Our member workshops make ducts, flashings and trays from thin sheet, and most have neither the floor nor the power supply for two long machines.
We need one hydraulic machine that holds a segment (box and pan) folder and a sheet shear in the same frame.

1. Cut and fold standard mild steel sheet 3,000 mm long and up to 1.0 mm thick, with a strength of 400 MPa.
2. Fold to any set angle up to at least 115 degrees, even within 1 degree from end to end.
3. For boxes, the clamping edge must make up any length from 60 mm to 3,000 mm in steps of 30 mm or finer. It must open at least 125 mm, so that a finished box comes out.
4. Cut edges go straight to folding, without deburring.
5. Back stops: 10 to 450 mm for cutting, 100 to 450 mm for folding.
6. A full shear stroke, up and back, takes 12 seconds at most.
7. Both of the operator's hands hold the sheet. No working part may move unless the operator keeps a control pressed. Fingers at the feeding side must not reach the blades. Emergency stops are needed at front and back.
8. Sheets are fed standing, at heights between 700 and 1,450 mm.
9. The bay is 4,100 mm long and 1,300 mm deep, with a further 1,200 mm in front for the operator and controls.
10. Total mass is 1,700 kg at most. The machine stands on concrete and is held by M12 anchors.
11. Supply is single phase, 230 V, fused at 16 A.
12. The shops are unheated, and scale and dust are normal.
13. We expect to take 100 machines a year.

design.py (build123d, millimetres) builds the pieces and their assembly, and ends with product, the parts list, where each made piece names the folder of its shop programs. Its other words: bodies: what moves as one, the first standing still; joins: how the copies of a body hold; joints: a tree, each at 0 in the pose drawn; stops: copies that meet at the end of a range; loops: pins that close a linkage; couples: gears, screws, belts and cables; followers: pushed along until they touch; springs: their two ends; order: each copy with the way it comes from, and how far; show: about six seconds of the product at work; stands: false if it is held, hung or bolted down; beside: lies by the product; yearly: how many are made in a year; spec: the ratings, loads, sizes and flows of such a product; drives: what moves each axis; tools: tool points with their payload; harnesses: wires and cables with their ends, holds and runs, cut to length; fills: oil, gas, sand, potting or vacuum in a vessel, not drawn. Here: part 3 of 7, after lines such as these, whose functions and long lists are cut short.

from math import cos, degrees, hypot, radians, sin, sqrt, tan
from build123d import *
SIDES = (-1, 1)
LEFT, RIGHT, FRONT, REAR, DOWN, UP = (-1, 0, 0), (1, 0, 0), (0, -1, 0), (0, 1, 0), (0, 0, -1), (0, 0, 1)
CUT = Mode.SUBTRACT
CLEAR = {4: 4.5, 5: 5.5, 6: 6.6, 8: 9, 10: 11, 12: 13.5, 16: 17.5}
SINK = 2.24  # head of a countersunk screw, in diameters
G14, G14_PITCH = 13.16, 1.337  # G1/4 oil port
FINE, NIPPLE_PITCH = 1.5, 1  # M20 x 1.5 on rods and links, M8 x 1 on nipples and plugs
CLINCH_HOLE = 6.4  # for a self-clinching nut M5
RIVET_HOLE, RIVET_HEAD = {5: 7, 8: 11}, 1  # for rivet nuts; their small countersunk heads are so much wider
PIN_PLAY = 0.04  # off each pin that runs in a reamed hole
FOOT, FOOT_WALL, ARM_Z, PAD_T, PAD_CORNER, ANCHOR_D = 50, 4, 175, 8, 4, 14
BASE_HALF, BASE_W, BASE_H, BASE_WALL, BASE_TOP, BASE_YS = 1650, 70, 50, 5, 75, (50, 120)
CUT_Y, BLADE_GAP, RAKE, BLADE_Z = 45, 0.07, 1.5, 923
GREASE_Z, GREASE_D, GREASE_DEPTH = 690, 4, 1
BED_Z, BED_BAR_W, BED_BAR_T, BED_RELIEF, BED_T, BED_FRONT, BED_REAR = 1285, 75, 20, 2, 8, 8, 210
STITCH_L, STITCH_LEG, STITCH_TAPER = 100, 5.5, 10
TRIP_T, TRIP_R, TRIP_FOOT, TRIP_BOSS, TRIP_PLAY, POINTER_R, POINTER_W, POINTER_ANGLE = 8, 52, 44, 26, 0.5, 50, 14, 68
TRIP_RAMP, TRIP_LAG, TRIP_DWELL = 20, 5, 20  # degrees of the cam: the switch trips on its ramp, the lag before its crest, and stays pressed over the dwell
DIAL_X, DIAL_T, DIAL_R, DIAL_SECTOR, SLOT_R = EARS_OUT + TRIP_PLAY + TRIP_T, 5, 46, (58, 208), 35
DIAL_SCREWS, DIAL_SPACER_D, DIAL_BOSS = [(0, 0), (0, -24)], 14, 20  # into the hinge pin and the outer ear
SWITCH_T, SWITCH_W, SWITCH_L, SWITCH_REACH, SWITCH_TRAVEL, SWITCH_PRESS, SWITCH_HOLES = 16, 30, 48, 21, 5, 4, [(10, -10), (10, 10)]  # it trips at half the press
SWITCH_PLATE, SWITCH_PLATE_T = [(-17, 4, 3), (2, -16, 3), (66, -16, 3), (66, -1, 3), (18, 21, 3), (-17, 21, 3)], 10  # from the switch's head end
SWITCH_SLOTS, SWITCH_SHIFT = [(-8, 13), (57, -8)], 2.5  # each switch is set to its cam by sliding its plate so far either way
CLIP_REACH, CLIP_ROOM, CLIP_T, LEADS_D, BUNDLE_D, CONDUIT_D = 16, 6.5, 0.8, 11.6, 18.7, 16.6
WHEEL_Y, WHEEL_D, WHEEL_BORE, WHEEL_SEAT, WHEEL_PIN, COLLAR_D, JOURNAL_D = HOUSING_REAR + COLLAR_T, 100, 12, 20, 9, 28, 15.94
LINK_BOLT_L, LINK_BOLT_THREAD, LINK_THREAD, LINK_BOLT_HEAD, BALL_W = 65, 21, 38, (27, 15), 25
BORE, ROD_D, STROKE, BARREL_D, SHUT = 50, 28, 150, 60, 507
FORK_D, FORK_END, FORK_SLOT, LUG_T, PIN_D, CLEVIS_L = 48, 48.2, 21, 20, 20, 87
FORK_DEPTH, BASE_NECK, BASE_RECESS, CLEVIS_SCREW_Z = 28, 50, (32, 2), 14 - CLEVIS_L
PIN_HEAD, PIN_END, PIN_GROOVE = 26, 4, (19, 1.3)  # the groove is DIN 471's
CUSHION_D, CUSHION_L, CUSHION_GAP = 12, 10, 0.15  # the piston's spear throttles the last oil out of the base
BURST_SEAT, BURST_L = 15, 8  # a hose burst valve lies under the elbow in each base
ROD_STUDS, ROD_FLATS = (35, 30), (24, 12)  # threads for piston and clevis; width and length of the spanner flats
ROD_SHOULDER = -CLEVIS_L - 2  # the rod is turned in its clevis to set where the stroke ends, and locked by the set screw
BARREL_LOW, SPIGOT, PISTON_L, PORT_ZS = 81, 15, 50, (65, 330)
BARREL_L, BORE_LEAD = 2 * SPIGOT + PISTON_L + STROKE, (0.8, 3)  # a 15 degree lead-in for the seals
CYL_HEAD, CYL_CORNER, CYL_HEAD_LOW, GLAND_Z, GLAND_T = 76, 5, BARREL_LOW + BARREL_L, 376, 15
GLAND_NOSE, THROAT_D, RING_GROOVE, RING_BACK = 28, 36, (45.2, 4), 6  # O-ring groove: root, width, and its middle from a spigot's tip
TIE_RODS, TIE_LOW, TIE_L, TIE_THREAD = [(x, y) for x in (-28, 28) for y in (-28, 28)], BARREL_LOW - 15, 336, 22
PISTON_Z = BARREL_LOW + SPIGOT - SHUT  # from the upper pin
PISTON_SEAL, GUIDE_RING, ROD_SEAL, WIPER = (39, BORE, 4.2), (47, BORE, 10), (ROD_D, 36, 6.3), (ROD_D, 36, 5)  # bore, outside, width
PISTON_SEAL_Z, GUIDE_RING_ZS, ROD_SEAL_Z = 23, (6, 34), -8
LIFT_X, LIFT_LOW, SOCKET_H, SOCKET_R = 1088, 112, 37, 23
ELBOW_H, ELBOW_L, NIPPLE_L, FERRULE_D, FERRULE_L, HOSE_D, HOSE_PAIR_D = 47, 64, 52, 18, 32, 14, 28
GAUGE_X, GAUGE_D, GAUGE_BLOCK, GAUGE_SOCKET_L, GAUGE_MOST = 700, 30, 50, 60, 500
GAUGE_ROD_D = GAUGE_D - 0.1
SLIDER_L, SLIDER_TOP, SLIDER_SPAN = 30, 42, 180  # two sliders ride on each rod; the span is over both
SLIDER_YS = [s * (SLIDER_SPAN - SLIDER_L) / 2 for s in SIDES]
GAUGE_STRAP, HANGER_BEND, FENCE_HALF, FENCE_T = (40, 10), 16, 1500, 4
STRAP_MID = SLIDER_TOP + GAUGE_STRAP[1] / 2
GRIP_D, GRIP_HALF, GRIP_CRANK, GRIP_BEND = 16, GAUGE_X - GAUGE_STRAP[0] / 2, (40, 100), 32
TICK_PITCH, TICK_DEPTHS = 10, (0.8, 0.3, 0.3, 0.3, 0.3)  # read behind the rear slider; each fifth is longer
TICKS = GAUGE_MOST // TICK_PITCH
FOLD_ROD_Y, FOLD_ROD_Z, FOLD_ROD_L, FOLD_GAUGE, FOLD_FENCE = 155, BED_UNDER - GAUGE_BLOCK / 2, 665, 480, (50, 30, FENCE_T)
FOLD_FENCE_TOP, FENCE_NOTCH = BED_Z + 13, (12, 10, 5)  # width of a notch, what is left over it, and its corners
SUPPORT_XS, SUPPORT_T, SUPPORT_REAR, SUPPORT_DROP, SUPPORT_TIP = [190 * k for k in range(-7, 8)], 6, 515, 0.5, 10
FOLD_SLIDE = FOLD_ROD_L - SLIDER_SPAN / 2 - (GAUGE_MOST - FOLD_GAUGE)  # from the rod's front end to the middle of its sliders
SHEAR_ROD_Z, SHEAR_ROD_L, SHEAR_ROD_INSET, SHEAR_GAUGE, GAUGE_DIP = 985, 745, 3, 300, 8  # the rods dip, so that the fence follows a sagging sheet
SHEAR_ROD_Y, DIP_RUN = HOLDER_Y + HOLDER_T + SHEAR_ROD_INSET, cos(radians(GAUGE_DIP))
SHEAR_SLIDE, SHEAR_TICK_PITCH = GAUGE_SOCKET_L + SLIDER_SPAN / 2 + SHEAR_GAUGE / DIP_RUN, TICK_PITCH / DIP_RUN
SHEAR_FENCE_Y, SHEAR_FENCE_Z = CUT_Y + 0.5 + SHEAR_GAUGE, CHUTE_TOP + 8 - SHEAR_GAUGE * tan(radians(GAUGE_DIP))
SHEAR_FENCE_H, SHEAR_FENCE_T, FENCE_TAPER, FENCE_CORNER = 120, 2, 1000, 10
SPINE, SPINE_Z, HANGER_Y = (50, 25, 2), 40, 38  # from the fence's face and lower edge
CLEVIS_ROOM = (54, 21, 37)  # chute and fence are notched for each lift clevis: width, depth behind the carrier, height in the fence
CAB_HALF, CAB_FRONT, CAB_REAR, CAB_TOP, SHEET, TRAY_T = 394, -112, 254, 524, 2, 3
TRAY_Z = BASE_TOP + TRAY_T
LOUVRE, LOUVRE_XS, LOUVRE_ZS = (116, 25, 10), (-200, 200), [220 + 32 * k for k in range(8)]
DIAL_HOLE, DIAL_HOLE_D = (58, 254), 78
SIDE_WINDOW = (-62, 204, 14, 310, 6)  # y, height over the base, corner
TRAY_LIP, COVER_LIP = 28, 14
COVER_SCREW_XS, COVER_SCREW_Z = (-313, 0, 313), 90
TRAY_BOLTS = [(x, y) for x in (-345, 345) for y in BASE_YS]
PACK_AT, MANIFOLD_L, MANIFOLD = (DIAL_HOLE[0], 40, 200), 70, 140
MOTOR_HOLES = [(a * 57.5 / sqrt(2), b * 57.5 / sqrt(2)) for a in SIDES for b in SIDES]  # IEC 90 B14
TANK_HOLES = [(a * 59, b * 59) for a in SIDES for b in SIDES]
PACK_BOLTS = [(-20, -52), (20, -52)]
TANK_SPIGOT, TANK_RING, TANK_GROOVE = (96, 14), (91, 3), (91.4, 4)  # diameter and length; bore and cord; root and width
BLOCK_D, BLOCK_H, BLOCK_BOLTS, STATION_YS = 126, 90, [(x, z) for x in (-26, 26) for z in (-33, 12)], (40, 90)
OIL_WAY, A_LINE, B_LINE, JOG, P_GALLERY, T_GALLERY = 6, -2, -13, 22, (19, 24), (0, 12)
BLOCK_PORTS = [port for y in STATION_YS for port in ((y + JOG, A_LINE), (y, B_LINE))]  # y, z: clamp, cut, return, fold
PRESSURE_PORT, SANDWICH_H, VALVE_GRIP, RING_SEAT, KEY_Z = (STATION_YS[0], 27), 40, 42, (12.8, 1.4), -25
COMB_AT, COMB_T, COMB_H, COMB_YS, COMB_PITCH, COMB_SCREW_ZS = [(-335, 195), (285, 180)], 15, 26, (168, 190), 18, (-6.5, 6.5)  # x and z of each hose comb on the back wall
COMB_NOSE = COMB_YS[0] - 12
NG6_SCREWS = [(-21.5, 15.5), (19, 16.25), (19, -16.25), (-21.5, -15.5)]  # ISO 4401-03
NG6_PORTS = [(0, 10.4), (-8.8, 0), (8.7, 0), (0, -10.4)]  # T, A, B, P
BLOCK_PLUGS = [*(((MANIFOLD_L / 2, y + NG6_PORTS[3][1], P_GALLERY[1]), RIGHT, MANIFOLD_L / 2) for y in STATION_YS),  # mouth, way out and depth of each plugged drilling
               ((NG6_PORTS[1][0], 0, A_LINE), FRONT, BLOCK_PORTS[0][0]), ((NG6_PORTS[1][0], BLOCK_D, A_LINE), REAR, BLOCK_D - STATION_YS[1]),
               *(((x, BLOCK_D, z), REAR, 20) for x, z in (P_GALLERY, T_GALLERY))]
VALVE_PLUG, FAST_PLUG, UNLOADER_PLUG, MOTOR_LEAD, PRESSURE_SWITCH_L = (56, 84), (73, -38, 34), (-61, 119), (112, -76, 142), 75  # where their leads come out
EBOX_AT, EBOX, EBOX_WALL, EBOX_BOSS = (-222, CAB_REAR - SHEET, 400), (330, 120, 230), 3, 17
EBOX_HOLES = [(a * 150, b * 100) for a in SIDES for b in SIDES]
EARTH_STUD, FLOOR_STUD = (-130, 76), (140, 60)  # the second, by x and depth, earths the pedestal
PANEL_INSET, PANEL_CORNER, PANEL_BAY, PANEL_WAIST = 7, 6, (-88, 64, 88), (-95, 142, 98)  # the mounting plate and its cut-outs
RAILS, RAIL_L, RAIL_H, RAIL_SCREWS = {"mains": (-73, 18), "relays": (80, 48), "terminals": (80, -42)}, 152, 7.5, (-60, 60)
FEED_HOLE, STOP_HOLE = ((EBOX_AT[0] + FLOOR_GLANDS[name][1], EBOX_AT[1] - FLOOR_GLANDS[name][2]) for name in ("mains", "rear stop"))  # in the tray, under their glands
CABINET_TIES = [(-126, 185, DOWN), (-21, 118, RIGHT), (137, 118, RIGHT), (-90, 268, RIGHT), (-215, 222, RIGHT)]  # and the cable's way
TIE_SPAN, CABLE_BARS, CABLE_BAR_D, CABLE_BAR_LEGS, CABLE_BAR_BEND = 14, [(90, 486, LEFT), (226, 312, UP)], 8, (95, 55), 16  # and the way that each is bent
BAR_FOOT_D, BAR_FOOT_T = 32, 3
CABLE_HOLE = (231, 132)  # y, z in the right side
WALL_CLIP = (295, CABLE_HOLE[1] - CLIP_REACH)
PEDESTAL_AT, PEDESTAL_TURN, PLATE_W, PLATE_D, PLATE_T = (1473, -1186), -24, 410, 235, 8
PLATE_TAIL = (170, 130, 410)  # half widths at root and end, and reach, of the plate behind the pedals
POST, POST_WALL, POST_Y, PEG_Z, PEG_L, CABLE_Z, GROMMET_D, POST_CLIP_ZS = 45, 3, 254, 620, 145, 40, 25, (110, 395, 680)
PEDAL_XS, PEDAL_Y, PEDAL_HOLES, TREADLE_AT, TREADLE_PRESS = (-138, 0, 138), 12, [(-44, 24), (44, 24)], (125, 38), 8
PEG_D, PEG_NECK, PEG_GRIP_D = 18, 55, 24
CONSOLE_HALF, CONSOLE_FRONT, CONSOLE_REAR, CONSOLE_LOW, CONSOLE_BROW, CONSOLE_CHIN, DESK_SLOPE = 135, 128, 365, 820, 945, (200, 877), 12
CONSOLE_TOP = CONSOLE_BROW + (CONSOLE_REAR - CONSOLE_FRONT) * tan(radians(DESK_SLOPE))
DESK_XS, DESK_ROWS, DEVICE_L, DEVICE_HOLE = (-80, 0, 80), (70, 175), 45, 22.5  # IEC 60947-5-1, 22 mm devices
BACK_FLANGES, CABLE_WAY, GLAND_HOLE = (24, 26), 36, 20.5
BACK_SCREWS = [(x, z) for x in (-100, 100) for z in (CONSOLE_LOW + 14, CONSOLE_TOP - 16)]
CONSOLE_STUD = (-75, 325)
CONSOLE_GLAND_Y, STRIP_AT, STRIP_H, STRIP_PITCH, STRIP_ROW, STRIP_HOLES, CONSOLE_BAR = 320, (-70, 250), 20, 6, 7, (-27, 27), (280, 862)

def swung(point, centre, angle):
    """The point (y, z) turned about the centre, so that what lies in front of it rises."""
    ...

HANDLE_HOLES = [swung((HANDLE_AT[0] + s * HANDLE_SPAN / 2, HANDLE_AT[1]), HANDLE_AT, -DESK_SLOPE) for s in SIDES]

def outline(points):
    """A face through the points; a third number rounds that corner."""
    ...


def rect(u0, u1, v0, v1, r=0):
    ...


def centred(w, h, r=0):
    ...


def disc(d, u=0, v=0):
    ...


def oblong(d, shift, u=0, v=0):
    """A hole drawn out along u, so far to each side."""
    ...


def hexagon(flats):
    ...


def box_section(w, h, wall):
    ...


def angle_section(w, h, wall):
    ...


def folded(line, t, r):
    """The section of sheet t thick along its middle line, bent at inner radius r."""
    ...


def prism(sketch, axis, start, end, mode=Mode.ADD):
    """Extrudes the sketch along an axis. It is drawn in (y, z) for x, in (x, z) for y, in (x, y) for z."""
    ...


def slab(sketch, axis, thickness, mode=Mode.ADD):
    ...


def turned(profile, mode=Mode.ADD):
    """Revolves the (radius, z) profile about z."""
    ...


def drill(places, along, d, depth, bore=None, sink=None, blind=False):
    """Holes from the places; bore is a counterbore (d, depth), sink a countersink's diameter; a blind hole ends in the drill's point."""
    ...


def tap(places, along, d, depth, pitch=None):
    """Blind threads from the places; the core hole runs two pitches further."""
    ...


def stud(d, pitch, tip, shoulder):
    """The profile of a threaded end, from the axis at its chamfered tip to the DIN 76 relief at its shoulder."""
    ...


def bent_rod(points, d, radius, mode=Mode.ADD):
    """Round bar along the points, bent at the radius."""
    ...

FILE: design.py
def make_trip_arm():
    """Its cam presses the upper limit switch; its pointer stands out beyond the dial."""
    half, pointing = POINTER_W / 2, Rot(0, 0, POINTER_ANGLE)
    with BuildPart() as p:
        with BuildSketch():
            with BuildLine():
                dwell = CenterArc((0, 0), TRIP_R, TRIP_LAG, TRIP_DWELL)
                Polyline(dwell @ 1, (0, 0), Vector(TRIP_FOOT, 0).rotate(Axis.Z, TRIP_LAG - TRIP_RAMP), dwell @ 0)
            make_face()
        extrude(amount=TRIP_T)
        prism(disc(TRIP_BOSS), "z", 0, TRIP_T)
        prism(pointing * outline([(0, -half), (POINTER_R - half, -half, 3), (POINTER_R, 0, 0.5), (POINTER_R - half, half, 3), (0, half)]), "z", 0, TRIP_T)
        drill([(0, 0, 0)], UP, DIAL_SPACER_D, TRIP_T)
        drill([(pointing * Pos(SLOT_R, 0, 0)).position], UP, 5, TRIP_T)
    return p.part


def make_switch_plate():
    """Carries a limit switch, and slides toward its cam under two screws."""
    with BuildPart() as p:
        prism(outline(SWITCH_PLATE), "z", 0, SWITCH_PLATE_T)
        prism(Sketch([oblong(CLEAR[5], SWITCH_SHIFT, *slot) for slot in SWITCH_SLOTS]), "z", 0, SWITCH_PLATE_T, CUT)
        drill([(x, y, 0) for x, y in SWITCH_HOLES], UP, 4, SWITCH_PLATE_T)
    return p.part


def make_switch_pad():
    """Stands a switch plate off the right head plate or stand."""
    with BuildPart() as p:
        prism(outline(SWITCH_PLATE), "z", 0, SWITCH_PLATE_T)
        drill([(x, y, 0) for x, y in SWITCH_SLOTS], UP, 5, SWITCH_PLATE_T)
    return p.part


# ---------------------------------------------------------------- cylinders


def fork(way):
    """Rounds the end at the pin, slots it toward way (1 is +z) and bores it."""
    r = FORK_D / 2
    slab(rect(-r - 1, r + 1, *sorted((0, -way * (r + 1)))) - disc(FORK_END), "y", FORK_D + 2, CUT)
    slab(rect(-FORK_SLOT / 2, FORK_SLOT / 2, *sorted((-way * (r + 1), way * FORK_DEPTH))), "x", FORK_D + 2, CUT)
    drill([(0, -r, 0)], REAR, PIN_D, FORK_D)


def spigot(root, length):
    """Seals in the bore with an O-ring; it stands on the height root, and points down if its length is negative."""
    way, r, tip = (1 if length > 0 else -1), BORE / 2 - 0.03, root + length
    floor, (near, far) = RING_GROOVE[0] / 2, (tip - way * (RING_BACK - s * RING_GROOVE[1] / 2) for s in SIDES)
    turned([(0, root), (r, root), (r, near), (floor, near), (floor, far), (r, far), (r, tip - way), (r - 1, tip), (0, tip)])


def base_blank():
    with BuildPart() as p:
        prism(centred(CYL_HEAD, CYL_HEAD, CYL_CORNER), "z", BASE_NECK, BARREL_LOW)
        prism(disc(FORK_D), "z", -FORK_D / 2, BASE_NECK)
        spigot(BARREL_LOW, SPIGOT)
    return p.part


def make_cylinder_base():
    with BuildPart() as p:
        port, top = (0, -CYL_HEAD / 2, PORT_ZS[0]), BARREL_LOW + SPIGOT
        add(base_blank())
        fork(1)
        drill([(0, 0, top)], DOWN, *BASE_RECESS)  # lets the oil under the piston
        tap([port], REAR, G14, BURST_SEAT + BURST_L, G14_PITCH)  # G1/4 port
        drill([port], REAR, 6, CYL_HEAD / 2)
        drill([(0, 0, top)], DOWN, 8, top - PORT_ZS[0] + 5, bore=(CUSHION_D, CUSHION_L + 4), blind=True)
        tap([(x, y, BARREL_LOW) for x, y in TIE_RODS], DOWN, 10, 18)
    return p.part


def make_cylinder_barrel():
    with BuildPart() as p:
        r, (flare, lead) = BORE / 2, BORE_LEAD
        turned([(r, lead), (r + flare, 0), (BARREL_D / 2, 0), (BARREL_D / 2, BARREL_L), (r + flare, BARREL_L), (r, BARREL_L - lead)])
    return p.part


def make_cylinder_head():
    """Its spigot stops the piston at the end of the stroke."""
    with BuildPart() as p:
        r, (flare, lead), height = BORE / 2, BORE_LEAD, GLAND_Z - CYL_HEAD_LOW
        floor = height - GLAND_NOSE - 2
        prism(centred(CYL_HEAD, CYL_HEAD, CYL_CORNER), "z", 0, height)
        spigot(0, -SPIGOT)
        turned([(0, -SPIGOT), (THROAT_D / 2, -SPIGOT), (THROAT_D / 2, floor), (r, floor), (r, height - lead), (r + flare, height), (0, height)], CUT)
        drill([(x, y, 0) for x, y in TIE_RODS], UP, CLEAR[10], height)
        drill([(0, -CYL_HEAD / 2, PORT_ZS[1] - CYL_HEAD_LOW)], REAR, G14, CYL_HEAD / 2)  # G1/4 port
    return p.part


def make_cylinder_gland():
    """Guides the rod, and carries its seal and wiper."""
    with BuildPart() as p:
        prism(centred(CYL_HEAD, CYL_HEAD, CYL_CORNER), "z", 0, GLAND_T)
        spigot(0, -GLAND_NOSE)
        drill([(0, 0, GLAND_T)], DOWN, ROD_D + 0.1, GLAND_T + GLAND_NOSE, bore=WIPER[1:])
        prism(disc(ROD_SEAL[1]), "z", ROD_SEAL_Z, ROD_SEAL_Z + ROD_SEAL[2], CUT)
        drill([(x, y, 0) for x, y in TIE_RODS], UP, CLEAR[10], GLAND_T)
    return p.part


def make_tie_rod():
    """M10 at both ends."""
    with BuildPart() as p:
        prism(disc(10), "z", 0, TIE_L)
        chamfer(p.edges().filter_by(GeomType.CIRCLE), 1)
    return p.part


def make_piston():
    with BuildPart() as p:
        prism(disc(BORE - 0.4), "z", 0, PISTON_L)
        chamfer(p.edges().filter_by(GeomType.CIRCLE), 1)
        for (root, _, width), z in ((PISTON_SEAL, PISTON_SEAL_Z), *((GUIDE_RING, z) for z in GUIDE_RING_ZS)):
            turned([(root / 2, z), (BORE / 2, z), (BORE / 2, z + width), (root / 2, z + width)], CUT)
        spear = (CUSHION_D - CUSHION_GAP) / 2
        turned([(0, -CUSHION_L), (spear - 0.5, -CUSHION_L), (spear, 2 - CUSHION_L), (spear, 0), (0, 0)])
        tap([(0, 0, PISTON_L)], DOWN, 20, ROD_STUDS[0] + 2, FINE)
    return p.part


def make_piston_rod():
    """From the upper pin; M20 x 1.5 at both ends."""
    with BuildPart() as p:
        r, seat = ROD_D / 2, PISTON_Z + PISTON_L
        turned([*stud(20, FINE, seat - ROD_STUDS[0], seat), (r, seat), (r, ROD_SHOULDER - 3), (r - 1, ROD_SHOULDER), *stud(20, FINE, ROD_SHOULDER + ROD_STUDS[1], ROD_SHOULDER)[::-1]])
        for s in SIDES:
            slab(rect(s * ROD_FLATS[0] / 2, s * ROD_D, ROD_SHOULDER - ROD_FLATS[1], ROD_SHOULDER), "y", ROD_D, CUT)
    return p.part


def clevis_blank():
    with BuildPart() as p:
        r = FORK_D / 2
        turned([(0, -CLEVIS_L), (r - 2, -CLEVIS_L), (r, 2 - CLEVIS_L), (r, r), (0, r)])
    return p.part


def make_clevis():
    with BuildPart() as p:
        r = FORK_D / 2
        add(clevis_blank())
        fork(-1)
        tap([(0, 0, -CLEVIS_L)], UP, 20, ROD_STUDS[1] + 3, FINE)
        drill([(0, r, CLEVIS_SCREW_Z)], FRONT, 6, r)  # set screw
    return p.part


def make_cylinder_pin():
    """z = 0 is the middle of the fork."""
    with BuildPart() as p:
        r, head, half, end, (root, width) = (PIN_D - PIN_PLAY) / 2, PIN_HEAD / 2, FORK_D / 2, FORK_D / 2 + PIN_END, PIN_GROOVE
        groove = [(r, -half - width), (root / 2, -half - width), (root / 2, -half), (r, -half)]
        turned([(0, -end), (r - 0.8, -end), (r, 0.8 - end), *groove, (r, half), (head, half), (head, end - 1), (head - 1, end), (0, end)])
        tap([(0, 0, end)], DOWN, 8, 7, NIPPLE_PITCH)  # grease goes from a nipple in the head to the middle of the bush
        drill([(0, 0, end)], DOWN, GREASE_D, end + 2, blind=True)
        drill([(0, 0, 0)], RIGHT, GREASE_D - 1, PIN_D / 2)
    return p.part


# ---------------------------------------------------------------- back gauges


def gauge_socket(inset, dip):
    """y = 0 is the rod's front end, which stands so far behind the plate that the socket is welded to."""
    half, front, lean = GAUGE_BLOCK / 2, -inset / cos(radians(dip)), tan(radians(dip))
    with BuildPart() as p:
        slab(outline([(front + half * lean, -half), (GAUGE_SOCKET_L, -half), (GAUGE_SOCKET_L, half), (front - half * lean, half)]), "x", GAUGE_BLOCK)
        drill([(0, GAUGE_SOCKET_L, 0)], FRONT, GAUGE_D, GAUGE_SOCKET_L + 2 * inset, sink=GAUGE_D + 2)
        drill([(0, GAUGE_SOCKET_L / 2, 0)], DOWN, 8, half)
    return p.part


def make_gauge_socket():
    return gauge_socket(0, 0)


def make_shear_gauge_socket():
    return gauge_socket(SHEAR_ROD_INSET, GAUGE_DIP)


def gauge_rod(length, pitch):
    with BuildPart() as p:
        prism(disc(GAUGE_ROD_D), "z", 0, length)
        chamfer(p.edges().filter_by(GeomType.CIRCLE), 1)
        tap([(0, 0, length)], DOWN, 12, 20)
        vee = outline([(0, 0), (-1, 1), (-1, -1)])
        ticks = [Pos(TICK_DEPTHS[k % len(TICK_DEPTHS)] - GAUGE_ROD_D / 2, length - (TICKS - k) * pitch) * vee for k in range(TICKS)]
        slab(Sketch(ticks), "x", GAUGE_D, CUT)
    return p.part


def make_gauge_rod():
    return gauge_rod(FOLD_ROD_L, TICK_PITCH)


def make_shear_gauge_rod():
    """Its ticks allow for the dip."""
    return gauge_rod(SHEAR_ROD_L, SHEAR_TICK_PITCH)


def make_gauge_slider():
    """Its one screw is tightened on the rod, so that it lines up with its mate."""
    with BuildPart() as p:
        slab(rect(-GAUGE_BLOCK / 2, GAUGE_BLOCK / 2, -GAUGE_BLOCK / 2, SLIDER_TOP), "y", SLIDER_L)
        drill([(0, -SLIDER_L / 2, 0)], REAR, GAUGE_D, SLIDER_L)
        drill([(0, 0, 0)], RIGHT, 8, GAUGE_BLOCK / 2)  # takes the knob in a rear slider, and oil in a front one
        tap([(0, 0, SLIDER_TOP)], DOWN, 8, 15)
    return p.part


def make_gauge_handle():
    """Joins the two sides of a gauge; its middle lies level with the rods, where a pull doesn't cant the sliders."""
    half = [(GRIP_HALF, STRAP_MID), (GRIP_HALF - GRIP_CRANK[0], STRAP_MID), (GRIP_HALF - GRIP_CRANK[1], 0)]
    with BuildPart() as p:
        bent_rod([(s * x, 0, z) for s in SIDES for x, z in half[::-s]], GRIP_D, GRIP_BEND)
    return p.part


def make_fold_gauge_arm():
    with BuildPart() as p:
        slab(rect(FOLD_GAUGE + FENCE_T - FOLD_ROD_Y - FOLD_SLIDE, SLIDER_SPAN / 2, 0, GAUGE_STRAP[1]), "x", GAUGE_STRAP[0])
        drill([(0, y, 0) for y in SLIDER_YS], UP, CLEAR[8], GAUGE_STRAP[1])
    return p.part


def make_fold_fence():
    """Its face hangs down between the sheet supports."""
    width, left, corner = FENCE_NOTCH
    with BuildPart() as p:
        slab(angle_section(*FOLD_FENCE), "x", 2 * FENCE_HALF)
        prism(Sketch([rect(x - width / 2, x + width / 2, left, 2 * FOLD_FENCE[1], corner) for x in SUPPORT_XS]), "y", 0, FENCE_T, CUT)
    return p.part


def make_sheet_support():
    """Carries the sheet from the bed bar to the fold fence; z = 0 is the bed plate's top."""
    top = BED_BAR_T - SUPPORT_DROP
    with BuildPart() as p:
        slab(outline([(BED_BAR_W, 0), (BED_REAR, 0), (SUPPORT_REAR, top - SUPPORT_TIP, 4), (SUPPORT_REAR, top, 4), (BED_BAR_W, top, 8)]), "x", SUPPORT_T)
    return p.part


def make_shear_gauge_hanger():
    """From the middle of its sliders, along the rod; its front leg hangs plumb behind the blade holder."""
    width, t = GAUGE_STRAP
    y, z = swung((SHEAR_FENCE_Y + HANGER_Y - SHEAR_ROD_Y, SHEAR_FENCE_Z + SPINE_Z + SPINE[1] - SHEAR_ROD_Z), (0, 0), -GAUGE_DIP)
    foot, knee = y - SHEAR_SLIDE, y - SHEAR_SLIDE + (z + STRAP_MID) * tan(radians(GAUGE_DIP))
    with BuildPart() as p:
        slab(folded([(SLIDER_SPAN / 2, -STRAP_MID), (knee, -STRAP_MID), (foot, z)], t, HANGER_BEND), "x", width)
        drill([(0, y, -SLIDER_TOP) for y in SLIDER_YS], DOWN, CLEAR[8], t)
    return p.part


def make_shear_fence():
    """A flat strip, deep enough to meet thin sheet that sags. At zero it stands over the chute's upstand, and its tapered end passes under the upper blade."""
    half, top, r, (width, _, height) = FENCE_HALF, SHEAR_FENCE_H, FENCE_CORNER, CLEVIS_ROOM
    with BuildPart() as p:
        prism(outline([(-half, 0, r), (half, 0, r), (half, top, r), (FENCE_TAPER - half, top), (-half, top - FENCE_TAPER * tan(radians(RAKE)), r)]), "y", 0, SHEAR_FENCE_T)
        for s in SIDES:
            prism(Pos(s * LIFT_X, 0) * centred(width, 2 * height, r), "y", 0, SHEAR_FENCE_T, CUT)
    return p.part


def make_fence_spine():
    """Keeps the shear fence straight."""
    with BuildPart() as p:
        slab(box_section(*SPINE), "x", 2 * FENCE_HALF)
    return p.part

# ---------------------------------------------------------------- cabinet


def make_cabinet_tray():
    with BuildPart() as p:
        front, mid = CAB_FRONT + SHEET, TRAY_T / 2
        slab(folded([(front + mid, TRAY_LIP), (front + mid, mid), (CAB_REAR - SHEET, mid)], TRAY_T, TRAY_T), "x", 2 * (CAB_HALF - SHEET))
        for s in SIDES:  # corners clear the body's bends
            prism(disc(8, s * (CAB_HALF - SHEET), CAB_REAR - SHEET), "z", 0, TRAY_T, CUT)
        drill([(x, front, COVER_SCREW_Z - BASE_TOP) for x in COVER_SCREW_XS], REAR, CLINCH_HOLE, TRAY_T)
        drill([(x, y, 0) for x, y in TRAY_BOLTS] + [(PACK_AT[0] + x, PACK_AT[1] + y, 0) for x, y in PACK_BOLTS], UP, CLEAR[8], TRAY_T)
        drill([(*FEED_HOLE, 0), (*STOP_HOLE, 0)], UP, GROMMET_D, TRAY_T)
    return p.part


def make_cabinet_body():
    """Back and sides, with a window for the hoses and cooling air in each side."""
    with BuildPart() as p:
        x, rear, front, height = CAB_HALF - SHEET / 2, CAB_REAR - SHEET / 2, CAB_FRONT + SHEET, CAB_TOP - SHEET - BASE_TOP
        prism(folded([(-x, front), (-x, rear), (x, rear), (x, front)], SHEET, SHEET), "z", 0, height)
        slab(rect(*SIDE_WINDOW), "x", 2 * CAB_HALF, CUT)
        slab(outline([(front, height - 3), (front + 3, height), (front, height)]), "x", 2 * CAB_HALF, CUT)  # these two clear the cover's bends
        slab(rect(CAB_REAR - 8, CAB_REAR, height - 3, height), "x", 2 * CAB_HALF, CUT)
        drill([(u, CAB_REAR, v + z - BASE_TOP) for u, v in COMB_AT for z in COMB_SCREW_ZS], FRONT, CLEAR[5], SHEET)
        drill([(WALL_CLIP[0], CAB_REAR, WALL_CLIP[1] - BASE_TOP)], FRONT, CLINCH_HOLE, SHEET)
        drill([(CAB_HALF, CABLE_HOLE[0], CABLE_HOLE[1] - BASE_TOP)], LEFT, GROMMET_D, SHEET)
        drill([(EBOX_AT[0] + u, CAB_REAR, EBOX_AT[2] + v - BASE_TOP) for u, v in (*EBOX_HOLES, EARTH_STUD)], FRONT, CLEAR[5], SHEET)
        drill([Vector(u, CAB_REAR, v - BASE_TOP) + Vector(along).cross(Vector(REAR)) * s * TIE_SPAN / 2 for u, v, along in CABINET_TIES for s in SIDES], FRONT, CLEAR[5], SHEET)
    return p.part


def louvre():
    """The hood of a louvre on the face y = 0, open downward at z = 0."""
    length, width, height = LOUVRE
    with BuildPart() as p:
        slab(outline([(0, 0), (0, width), (-height, 0)]), "x", length)
        prism(outline([(-length / 2, 0), (height - length / 2, -height), (length / 2 - height, -height), (length / 2, 0)]), "z", 0, width, Mode.INTERSECT)
    return p.part


def make_cabinet_cover():
    """Front and top; its rear lip hooks over the body."""
    hood = louvre()
    with BuildPart() as p:
        mid, top, rear = SHEET / 2, CAB_TOP - BASE_TOP - SHEET / 2, CAB_REAR - CAB_FRONT + SHEET / 2
        slab(folded([(mid, 0), (mid, top), (rear, top), (rear, top - COVER_LIP)], SHEET, SHEET), "x", 2 * CAB_HALF)
        for y, mode in ((0, Mode.ADD), (SHEET, CUT)):
            with Locations([(x, y, z - BASE_TOP) for x in LOUVRE_XS for z in LOUVRE_ZS]):
                add(hood, mode=mode)
        drill([(DIAL_HOLE[0], 0, DIAL_HOLE[1] - BASE_TOP)], REAR, DIAL_HOLE_D, SHEET)
        drill([(x, 0, COVER_SCREW_Z - BASE_TOP) for x in COVER_SCREW_XS], REAR, CLEAR[5], SHEET)
    return p.part


def make_valve_block():
    """Two ISO 4401-03 stations on top; each working line has a G1/4 port to the left and to the right."""
    with BuildPart() as p:
        side, top = MANIFOLD_L / 2, BLOCK_H / 2
        prism(centred(MANIFOLD_L, BLOCK_H), "y", 0, BLOCK_D)
        drill([(x, 0, z) for x, z in BLOCK_BOLTS], REAR, CLEAR[8], BLOCK_D)
        tap([(x, station + y, top) for station in STATION_YS for x, y in NG6_SCREWS], DOWN, 5, 11)
        for (x, y), level in zip(NG6_PORTS, (T_GALLERY[1], A_LINE, B_LINE, P_GALLERY[1])):
            drill([(x, station + y, top) for station in STATION_YS], DOWN, OIL_WAY, top - level, blind=True)
        drill([(x, 0, z) for x, z in (P_GALLERY, T_GALLERY)], REAR, OIL_WAY, BLOCK_D, bore=RING_SEAT)  # pressure and tank, from the pump manifold
        drill([(-side, y, z) for y, z in BLOCK_PORTS], RIGHT, OIL_WAY, MANIFOLD_L)
        drill([(-side, *PRESSURE_PORT)], RIGHT, 4, side + NG6_PORTS[1][0], blind=True)
        for place, out, depth in BLOCK_PLUGS:  # M8 x 1
            drill([place], -Vector(out), 8 - NIPPLE_PITCH, depth + 1, bore=(8, 10), blind=True)
        tap([(-side, y, z) for y, z in (*BLOCK_PORTS, PRESSURE_PORT)], RIGHT, G14, 13, G14_PITCH)
        tap([(side, y, z) for y, z in BLOCK_PORTS], LEFT, G14, 13, G14_PITCH)
    return p.part


def make_hose_comb():
    """Four hoses snap into it where they leave the cabinet."""
    with BuildPart() as p:
        half, wall = COMB_H / 2, CAB_REAR - SHEET
        slab(outline([(COMB_NOSE, -half, 3), (wall, -half), (wall, half), (COMB_NOSE, half, 3)]), "x", COMB_T)
        drill([(-COMB_T / 2, y, s * COMB_PITCH / 2) for y in COMB_YS for s in SIDES], RIGHT, HOSE_D, COMB_T)
        tap([(0, wall, z) for z in COMB_SCREW_ZS], FRONT, 5, 16)
    return p.part


def make_cable_bar():
    """Leads are tied to it."""
    with BuildPart() as p:
        stem, arm = CABLE_BAR_LEGS
        bent_rod([(0, 0, BAR_FOOT_T), (0, 0, stem), (arm, 0, stem)], CABLE_BAR_D, CABLE_BAR_BEND)
    return p.part


def make_cable_bar_foot():
    with BuildPart() as p:
        prism(disc(BAR_FOOT_D), "z", 0, BAR_FOOT_T)
    return p.part


def make_mounting_plate():
    """Carries the three rails in the electric box; z = 0 is its back."""
    with BuildPart() as p:
        prism(centred(EBOX[0] - 2 * PANEL_INSET, EBOX[2] - 2 * PANEL_INSET, PANEL_CORNER), "z", 0, SHEET)
        prism(rect(-EBOX[0], *PANEL_BAY, PANEL_CORNER), "z", 0, SHEET, CUT)  # clears the earth stud
        for s in SIDES:  # clears the lower glands and the lid's bosses
            prism(rect(*PANEL_WAIST[:2], s * PANEL_WAIST[2], s * EBOX[2], PANEL_CORNER), "z", 0, SHEET, CUT)
        drill([(u, v, 0) for u, v in EBOX_HOLES], UP, CLEAR[5], SHEET)
        drill([(x + u, z, 0) for x, z in RAILS.values() for u in RAIL_SCREWS], UP, CLINCH_HOLE, SHEET)
    return p.part


# ---------------------------------------------------------------- pedestal


def make_pedestal_plate():
    with BuildPart() as p:
        half = [(PLATE_W / 2, 0), (PLATE_W / 2, PLATE_D), (PLATE_TAIL[0], PLATE_D), PLATE_TAIL[1:]]
        prism(outline([(s * x, y, PAD_CORNER) for s in (1, -1) for x, y in half[::s]]), "z", 0, PLATE_T)
        drill([(x + u, PEDAL_Y + v, 0) for x in PEDAL_XS for u, v in PEDAL_HOLES], UP, 5, PLATE_T)
    return p.part


def make_pedestal_post():
    with BuildPart() as p:
        prism(box_section(POST, POST, POST_WALL), "z", 0, CONSOLE_LOW - PLATE_T)
        drill([(0, -POST / 2, CABLE_Z - PLATE_T)], REAR, GROMMET_D, POST_WALL)  # for the pedals' leads
        drill([(CLIP_REACH / 2, POST / 2, z - PLATE_T) for z in POST_CLIP_ZS], FRONT, RIVET_HOLE[5], POST_WALL, sink=RIVET_HOLE[5] + RIVET_HEAD)
    return p.part


def make_pedestal_peg():
    """The pedestal is carried by it."""
    with BuildPart() as p:
        neck, grip = PEG_D / 2, PEG_GRIP_D / 2
        turned([(0, 0), (neck, 0), (neck, PEG_NECK), (grip, PEG_NECK + 5), (grip, PEG_L, grip / 2), (0, PEG_L)])
    return p.part


def make_console_top():
    """Desk, brow and the back's upper flange, from the brow's upper edge."""
    with BuildPart() as p:
        mid, depth, rise = SHEET / 2, CONSOLE_REAR - CONSOLE_FRONT, tan(radians(DESK_SLOPE))
        desk = [(y, y * rise - mid / cos(radians(DESK_SLOPE))) for y in (mid, depth - mid)]
        slab(folded([(mid, CONSOLE_CHIN[1] - CONSOLE_BROW), *desk, (depth - mid, depth * rise - BACK_FLANGES[1])], SHEET, SHEET), "x", 2 * (CONSOLE_HALF - SHEET))
        slope = Plane.XY.rotated((DESK_SLOPE, 0, 0))
        drill([slope.from_local_coords((x, y, 1)) for x in DESK_XS for y in DESK_ROWS], -slope.z_dir, DEVICE_HOLE, SHEET + 2)
        drill([(x, depth, z - CONSOLE_BROW) for x, z in BACK_SCREWS if z > CONSOLE_BROW], FRONT, CLINCH_HOLE, SHEET)
    return p.part


def make_console_tub():
    """Chin, floor and the back's lower flange, from the top of the post."""
    with BuildPart() as p:
        mid, rear = SHEET / 2, CONSOLE_REAR - POST_Y
        lip, knee = Vector(CONSOLE_FRONT + SHEET - POST_Y, CONSOLE_CHIN[1] - CONSOLE_LOW), Vector(CONSOLE_CHIN[0] - POST_Y, mid)
        lip += Vector(0, 0, 1).cross((lip - knee).normalized()) * mid
        slab(folded([(lip.X, lip.Y), (knee.X, knee.Y), (rear - mid, mid), (rear - mid, BACK_FLANGES[0])], SHEET, SHEET), "x", 2 * (CONSOLE_HALF - SHEET))
        drill([(0, 0, 0)], UP, CABLE_WAY, SHEET)
        drill([(0, CONSOLE_GLAND_Y - POST_Y, 0)], UP, GLAND_HOLE, SHEET)
        drill([(CONSOLE_STUD[0], CONSOLE_STUD[1] - POST_Y, 0)], UP, CLEAR[5], SHEET)
        drill([(STRIP_AT[0], STRIP_AT[1] + y - POST_Y, 0) for y in STRIP_HOLES], UP, CLINCH_HOLE, SHEET)
        drill([(x, rear, z - CONSOLE_LOW) for x, z in BACK_SCREWS if z < CONSOLE_BROW], FRONT, CLINCH_HOLE, SHEET)
    return p.part


def make_console_side():
    with BuildPart() as p:
        r = 2 * SHEET
        corners = [(CONSOLE_FRONT, CONSOLE_CHIN[1] - 1, 0), (CONSOLE_CHIN[0], CONSOLE_LOW, r), (CONSOLE_REAR, CONSOLE_LOW, r), (CONSOLE_REAR, CONSOLE_TOP, r), (CONSOLE_FRONT, CONSOLE_BROW, r)]
        slab(outline([(y - POST_Y, z - CONSOLE_LOW, r) for y, z, r in corners]), "x", SHEET)
        drill([(-SHEET / 2, y - POST_Y, z - CONSOLE_LOW) for y, z in HANDLE_HOLES], RIGHT, CLEAR[5], SHEET)
    return p.part


def make_console_back():
    with BuildPart() as p:
        prism(rect(-CONSOLE_HALF, CONSOLE_HALF, 2, CONSOLE_TOP - CONSOLE_LOW - 3, 3), "y", 0, SHEET)
        drill([(x, 0, z - CONSOLE_LOW) for x, z in BACK_SCREWS], REAR, CLEAR[5], SHEET)
    return p.part


# ---------------------------------------------------------------- bought parts

FLATS = {5: 8, 6: 10, 8: 13, 10: 16, 12: 18, 16: 24, 20: 30, 22: 26}
NUT_H = {5: 4.7, 10: 8.4, 12: 10.8, 16: 14.8}
WASHER_T, LOCK_T, RIVET_BULGE = 3, 1, 2


def ring(bore, outside, width):
    with BuildPart() as p:
        turned([(bore / 2, 0), (outside / 2, 0), (outside / 2, width), (bore / 2, width)])
    return p.part


def hex_head(flats, height):
    with BuildPart() as p:
        r, edge = flats / 2, 0.062 * flats
        prism(hexagon(flats), "z", 0, height)
        turned([(0, 0), (r - 0.05, 0), (1.16 * r, edge), (1.16 * r, height - edge), (r - 0.05, height), (0, height)], Mode.INTERSECT)
    return p.part


def shank(d, length):
    return [(0, -length), (d / 2 - 0.6, -length), (d / 2, 0.6 - length)]


def make_cap_screw(d, length):
    head, key = {4: (7, 3), 5: (8.5, 4), 6: (10, 5), 8: (13, 6), 10: (16, 8), 12: (18, 10)}[d]
    with BuildPart() as p:
        turned([*shank(d, length), (d / 2, 0), (head / 2, 0), (head / 2, 0.9 * d), (head / 2 - 0.09 * d, d), (0, d)])
        prism(hexagon(key), "z", 0.45 * d, d, CUT)
    return p.part


def make_sunk_screw(d, length):
    with BuildPart() as p:
        turned([*shank(d, length), (d / 2, (1 - SINK) * d / 2), (SINK * d / 2, 0), (0, 0)])
        prism(hexagon(d / 2 + 1), "z", -0.44 * d, 0, CUT)
    return p.part


def make_button_screw(length=10, d=5):
    dome, key = {5: ([(4.75, 0.4), (4.3, 1.1), (1.9, 2.75)], 3), 8: ([(7, 0.7), (6.35, 1.8), (2.8, 4.4)], 5)}[d]
    head, height = dome[0][0], dome[-1][1]
    with BuildPart() as p:
        turned([*shank(d, length), (d / 2, 0), (head, 0), *dome, (0, height)])
        prism(hexagon(key), "z", 0.16 * d, height, CUT)
    return p.part


def make_hex_bolt(d, length):
    with BuildPart() as p:
        turned([*shank(d, length), (d / 2, 0), (0, 0)])
        add(hex_head(FLATS[d], {6: 4, 8: 5.3, 12: 7.5}[d]))
    return p.part


def make_set_screw(d, length):
    with BuildPart() as p:
        turned([*shank(d, length), (d / 2, 0), (0, 0)])
        prism(hexagon(d / 2), "z", -0.39 * length, 0, CUT)
    return p.part


def make_threaded_rod(d, length):
    with BuildPart() as p:
        turned([*shank(d, length), (d / 2, 0), (0, 0)])
    return p.part


def make_dowel(d, length):
    with BuildPart() as p:
        prism(disc(d), "z", 0, length)
        chamfer(p.edges().filter_by(GeomType.CIRCLE), 0.5)
    return p.part


def make_nut(d, height, nylon=0):
    with BuildPart() as p:
        add(hex_head(FLATS[d], height))
        if nylon:
            turned([(0, height), (0.47 * FLATS[d], height), (0.4 * FLATS[d], height + nylon), (0, height + nylon)])
        drill([(0, 0, 0)], UP, d, height + nylon)
    return p.part


def make_stitch_weld():
    """The filler of one stitch, along z; it lies in the corner between +x and +y."""
    with BuildPart() as p:
        half = STITCH_L / 2
        flank = [(STITCH_LEG / 2, half, 2), (STITCH_LEG, half - STITCH_TAPER, 30)]
        revolve(Plane.XZ * outline([(0, half), *flank, *((r, -z, corner) for r, z, corner in flank[::-1]), (0, -half)]), Axis.Z, 90)
    return p.part


def make_clinch_nut():
    """M5; z = 0 is the sheet's far face."""
    with BuildPart() as p:
        turned([(2.5, -0.9), (CLINCH_HOLE / 2, -0.9), (CLINCH_HOLE / 2, 0), (4.35, 0), (4.35, 2), (2.5, 2)])
    return p.part


def make_rivet_nut(d, wall):
    """As set, with its bulge behind the wall and a diameter of thread beyond; z = 0 is the wall's face."""
    with BuildPart() as p:
        r, head, neck = RIVET_HOLE[d] / 2, RIVET_HEAD / 2, -wall - RIVET_BULGE
        turned([(0, 0), (r + head, 0), (r, -head), (r, -wall), (r + 1.2, -wall), (r + 1.2, neck, 1), (r, neck), (r, neck - d), (0, neck - d)])
        drill([(0, 0, 0)], DOWN, d, d - neck, bore=(CLEAR[d], -neck))
    return p.part


def make_retaining_ring(bore, outside, width):
    with BuildPart() as p:
        add(ring(bore, outside, width))
        prism(rect(0, outside, -1.5, 1.5), "z", 0, width, CUT)
    return p.part


def make_o_ring(bore, cord):
    with BuildPart() as p:
        Torus((bore + cord) / 2, cord / 2)
    return p.part


def make_rod_seal():
    """A U-cup, drawn free; its lips spread toward the oil."""
    bore, outside, width = ROD_SEAL
    with BuildPart() as p:
        inner, outer, root = bore / 2, outside / 2, width / 2
        cup = [(inner + 0.6, 0), (inner + 1.3, root), (outer - 1.3, root), (outer - 0.6, 0)]
        turned([(inner - 0.45, 0), *cup, (outer + 0.45, 0), (outer + 0.2, root), (outer, width), (inner, width), (inner - 0.2, root)])
    return p.part


def make_piston_seal():
    """Drawn free, 0.7 into the barrel."""
    root, outside, width = PISTON_SEAL
    with BuildPart() as p:
        turned([(root / 2, 0, 1.2), (outside / 2 + 0.7, 0, 1.2), (outside / 2 + 0.7, width - 0.8, 1.2), (root / 2, width - 0.8, 1.2)])
    return p.part


def make_grease_nipple():
    with BuildPart() as p:
        turned([*shank(8, 6), (4, 0), (4, 4), (2.2, 7), (3.25, 9.5, 2), (2, 12), (0, 12)])
        prism(hexagon(9), "z", 0, 4)
    return p.part


def make_pin_nipple():
    """DIN 3405 A, a flat funnel."""
    with BuildPart() as p:
        turned([*shank(8, 6), (4, 0), (0, 0)])
        prism(hexagon(9), "z", 0, 3)
        drill([(0, 0, 3)], DOWN, 2, 3, sink=6)
    return p.part


def make_burst_valve():
    """Its sprung plate shuts when oil rushes out of the cylinder."""
    with BuildPart() as p:
        turned([*shank(G14, BURST_L), (G14 / 2, 0), (0, 0)])
        drill([(0, 0, 0)], DOWN, 5, BURST_L)
    return p.part


def make_rod_end():
    """ISO 12240-4, bore 20: the eye lies about x, the M20 x 1.5 shank points to -z."""
    with BuildPart() as p:
        slab(disc(50), "x", 18)
        turned([*shank(20, 78), (10, -28), (8, -20), (0, -20)])
        Sphere(17.5, mode=CUT)
    return p.part


def make_rod_end_ball():
    with BuildPart() as p:
        Sphere(17.45)
        slab(disc(40), "z", BALL_W, Mode.INTERSECT)
        slab(disc(PIN_D), "z", BALL_W, CUT)
    return p.part


def make_handwheel():
    with BuildPart() as p:
        r = WHEEL_D / 2
        turned([(WHEEL_BORE / 2, 0), (12, 0), (12, 15), (r - 14, 21), (r - 14, 16, 4), (r, 16, 7), (r, 32, 7), (r - 14, 32, 4), (r - 14, 27), (12, 21), (WHEEL_BORE / 2, 21)])
        drill([(-12, 0, WHEEL_PIN)], RIGHT, 4, 24)
    return p.part


def make_star_knob():
    """z = 0 is the tip of its M8 stud."""
    with BuildPart() as p:
        turned([(0, 0), (3.4, 0), (4, 0.6), (4, 16), (8, 16), (8, 28), (20, 30), (20, 41, 3), (0, 41)])
        with PolarLocations(23, 6):
            Cylinder(7, 100, mode=CUT)
    return p.part


def make_thumb_screw():
    """DIN 464 M5 x 12."""
    with BuildPart() as p:
        turned([*shank(5, 12), (2.5, 0), (5, 0), (5, 7.5, 1), (10, 7.5, 0.5), (10, 11.5, 0.5), (0, 11.5)])
    return p.part


def make_limit_switch():
    """From the middle of its head end; the plunger points to -y."""
    with BuildPart() as p:
        slab(rect(0, SWITCH_L, -SWITCH_W / 2, SWITCH_W / 2, 2), "x", SWITCH_T)
        prism(disc(13), "y", -8, 0)
        drill([(0, -8, 0)], REAR, 10.1, 9.5)
        drill([(-SWITCH_T / 2, y, z) for y, z in SWITCH_HOLES], RIGHT, 4.3, SWITCH_T)
    return p.part


def make_switch_plunger():
    with BuildPart() as p:
        prism(disc(10), "y", 5, 20)
        slab(disc(10, 5), "x", 11)
    return p.part


def make_hose_elbow():
    """Swept swivel elbow with its crimped ferrule along x; z = 0 is the port's seat."""
    with BuildPart() as p:
        turned([*shank(G14, 11), (G14 / 2, 0), (7, 0), (7, 12), (0, 12)])
        prism(hexagon(19), "z", 0, 8)
        prism(hexagon(19), "z", 12, 27)
        bent_rod([(0, 0, 20), (0, 0, ELBOW_H), (ELBOW_L - 10, 0, ELBOW_H)], 10, 18)
        prism(disc(FERRULE_D, 0, ELBOW_H), "x", ELBOW_L - FERRULE_L, ELBOW_L)
        bent_rod([(0, 0, -11), (0, 0, ELBOW_H), (ELBOW_L, 0, ELBOW_H)], 5, 18, CUT)
    return p.part


def make_hose_nipple():
    with BuildPart() as p:
        turned([*shank(G14, 11), (G14 / 2, 0), (6, 0), (6, NIPPLE_L), (0, NIPPLE_L)])
        prism(disc(FERRULE_D), "z", NIPPLE_L - FERRULE_L, NIPPLE_L)
        prism(hexagon(19), "z", 0, 14)
        drill([(0, 0, -11)], UP, 5, NIPPLE_L + 11)
    return p.part


def make_pump_manifold():
    """Centre plate of the power pack, with foot, gear pump, strainer, relief valve and unloading coil."""
    with BuildPart() as p:
        end, half, floor = MANIFOLD_L / 2, MANIFOLD / 2, TRAY_Z - PACK_AT[2]
        slab(centred(MANIFOLD, MANIFOLD, 4), "x", MANIFOLD_L)
        slab(rect(-half + 4, half - 4, floor, -half), "x", MANIFOLD_L)  # foot
        slab(rect(-38, 50, floor, -half - 8), "x", MANIFOLD_L, CUT)
        (d, length), (root, width) = TANK_SPIGOT, TANK_GROOVE
        prism(disc(d), "x", -end - length, -end)  # tank spigot
        prism(disc(d) - disc(root), "x", -end - (length + width) / 2, -end - (length - width) / 2, CUT)  # its O-ring's groove
        prism(centred(56, 68, 14), "x", -end - 95, -end - length)  # pump
        prism(disc(14, -end - 80), "z", -42, -34)  # suction pipe
        prism(disc(20, 0, -36), "x", -end - 170, -end - 72)  # strainer
        prism(disc(22, 0, -30), "y", -half - 42, -half)  # relief valve
        prism(disc(36, 0, -30), "z", half, half + 62)  # unloading coil
        prism(rect(-14, 14, UNLOADER_PLUG[0] - 17, UNLOADER_PLUG[0] + 17), "z", UNLOADER_PLUG[1] - 28, UNLOADER_PLUG[1])  # its plug
        drill([(end, 0, 0)], LEFT, 44, 60, bore=(95.04, 3.5))  # IEC 90 B14 input
        drill([(end, 0, 0)], LEFT, 14.1, 120)
        drill([(x, half, z) for x, z in (P_GALLERY, T_GALLERY)], FRONT, 6, 15)
        drill([(-end, y, z) for y, z in MOTOR_HOLES], RIGHT, CLEAR[8], MANIFOLD_L, bore=(14, 12))
        drill([(-end, y, z) for y, z in TANK_HOLES], RIGHT, 6, 14)
        drill([(x, y, floor) for x, y in PACK_BOLTS], UP, 8, 16)
        drill([(x, half, z) for x, z in BLOCK_BOLTS], FRONT, 8, 18)
        drill([(0, -half, DIAL_HOLE[1] - PACK_AT[2])], REAR, G14, 13)
    return p.part


def make_oil_tank():
    """Along z from its flange; the filler points to +x."""
    with BuildPart() as p:
        turned([(0, 0), (50, 0), (50, 32), (90, 40, 6), (90, 340, 12), (0, 340)])
        prism(centred(MANIFOLD, MANIFOLD, 8), "z", 0, 3)
        prism(disc(26, 0, 270), "x", 80, 100)
        prism(disc(42, 0, 270), "x", 100, 118)  # filler and breather
        prism(Pos(23, 0) * hexagon(32), "z", 340, 348)  # level glass
        prism(Pos(-68, 0) * hexagon(17), "z", 340, 354)  # drain cock, for a hose through the cabinet's side
        prism(disc(10, -68), "z", 354, 374)
        turned([(0, 0), (48.1, 0), (48.1, 33.5), (88.5, 41.5, 5), (88.5, 338.5, 10.5), (0, 338.5)], CUT)
        drill([(x, y, 0) for x, y in TANK_HOLES], UP, CLEAR[6], 3)
    return p.part


def make_motor_case():
    """IEC 90 B14, along z from its flange; the capacitor box points to +x."""
    with BuildPart() as p:
        turned([(0, -3), (47.5, -3), (47.5, 0), (70, 0), (70, 16), (74, 24), (74, 205), (88, 205), (88, 285, 18), (0, 285)])
        for angle in range(45, 316, 15):  # cooling fins
            prism(Rot(0, 0, angle) * rect(72, 86, -1.5, 1.5), "z", 30, 205)
        for angle in range(0, 360, 20):  # air inlets of the fan cowl
            prism(Rot(0, 0, angle) * outline([(24, -2.5), (66, -9), (66, 9), (24, 2.5)]), "z", 279, 285, CUT)
        prism(rect(60, 135, -58, 58, 8), "z", 85, 200)
        prism(disc(20, MOTOR_LEAD[0], MOTOR_LEAD[2]), "y", MOTOR_LEAD[1], -58)  # cable entry
        drill([(0, 0, -3)], UP, 25.1, 60)
        drill([(x, y, 0) for x, y in MOTOR_HOLES], UP, 8, 15)
    return p.part


def make_motor_shaft():
    with BuildPart() as p:
        turned([(0, -50), (12, -50), (12, 0), (12.5, 0), (12.5, 57), (0, 57)])
        prism(Pos(0, KEY_Z) * centred(8, 40, 4), "x", 8, 13, CUT)
    return p.part


def make_shaft_key():
    with BuildPart() as p:
        prism(Pos(0, KEY_Z) * centred(8, 40, 4), "x", 8, 15)
    return p.part


def make_pump_shaft():
    """Its keyed sleeve takes the motor's shaft; z = 0 is the motor's flange."""
    with BuildPart() as p:
        turned([(0, -120), (7, -120), (7, -58), (20, -58), (20, -4), (12, -4), (12, -50), (0, -50)])
        prism(rect(0, 15.3, -4, 4), "z", -50, -4, CUT)
    return p.part


def make_solenoid_valve():
    with BuildPart() as p:
        prism(centred(66, 46, 2), "z", 0, 50)
        slab(disc(44, 0, 26), "x", 206)
        for s in SIDES:  # coil plugs
            prism(Pos(s * VALVE_PLUG[0], 0) * centred(28, 28, 3), "z", 40, VALVE_PLUG[1])
        drill([(x, y, 50) for x, y in NG6_SCREWS], DOWN, 5.3, 50, bore=(9.4, 50 - VALVE_GRIP))
        drill([(x, y, 0) for x, y in NG6_PORTS], UP, 6, 12, bore=RING_SEAT)
    return p.part


def sandwich(cartridge, length):
    """An ISO 4401-03 plate with a cartridge in each end."""
    with BuildPart() as p:
        prism(centred(84, 46, 2), "z", 0, SANDWICH_H)
        slab(Pos(0, SANDWICH_H / 2) * hexagon(cartridge), "x", length)
        drill([(x, y, 0) for x, y in NG6_SCREWS], UP, 5.3, SANDWICH_H)
        drill([(x, y, 0) for x, y in NG6_PORTS], UP, 6, SANDWICH_H, bore=RING_SEAT)
    return p.part


def make_hydraulic_lock():
    return sandwich(22, 100)


def make_throttle_valve():
    """Between lock and cylinders; it brakes the oil that a sinking load drives out, so that the lock stays open."""
    return sandwich(17, 130)


def make_counterbalance_valve():
    """Between lock and lift cylinders; it bears the sinking carrier at any speed, so that the clamp line's pressure stays low, and opens fully as the fingers bear."""
    return sandwich(24, 140)


def make_two_speed_valve():
    """Its regulator feeds the clamp line slowly and spills the rest to the tank; its coil opens a way round it."""
    plate, (x, y, top) = sandwich(17, 130), FAST_PLUG
    with BuildPart() as p:
        add(plate)
        prism(disc(36, 0, SANDWICH_H / 2), "x", x - 25, x + 25)
        prism(rect(x - 14, x + 14, y - 14, -10, 3), "z", SANDWICH_H - top, top)  # coil plug
    return p.part


def make_pressure_switch():
    with BuildPart() as p:
        turned([*shank(G14, 11), (G14 / 2, 0), (8, 0), (8, 10), (15, 10), (15, PRESSURE_SWITCH_L), (0, PRESSURE_SWITCH_L)])
        prism(hexagon(22), "z", 0, 10)
    return p.part


def make_pressure_gauge():
    with BuildPart() as p:
        turned([*shank(G14, 11), (G14 / 2, 0), (6, 0), (6, 30), (31.5, 30, 3), (31.5, 54), (34, 54), (34, 60, 2), (29, 60), (29, 58), (0, 58)])
        prism(hexagon(17), "z", 0, 20)
        for angle in range(-45, 226, 27):  # a tick for each 25 bar
            prism(Rot(0, 0, angle) * rect(22, 27, -0.4, 0.4), "z", 57.7, 58, CUT)
        prism(Rot(0, 0, 225) * outline([(-8, -2), (24, -0.4), (24, 0.4), (-8, 2)]), "z", 58, 59)  # needle
    return p.part
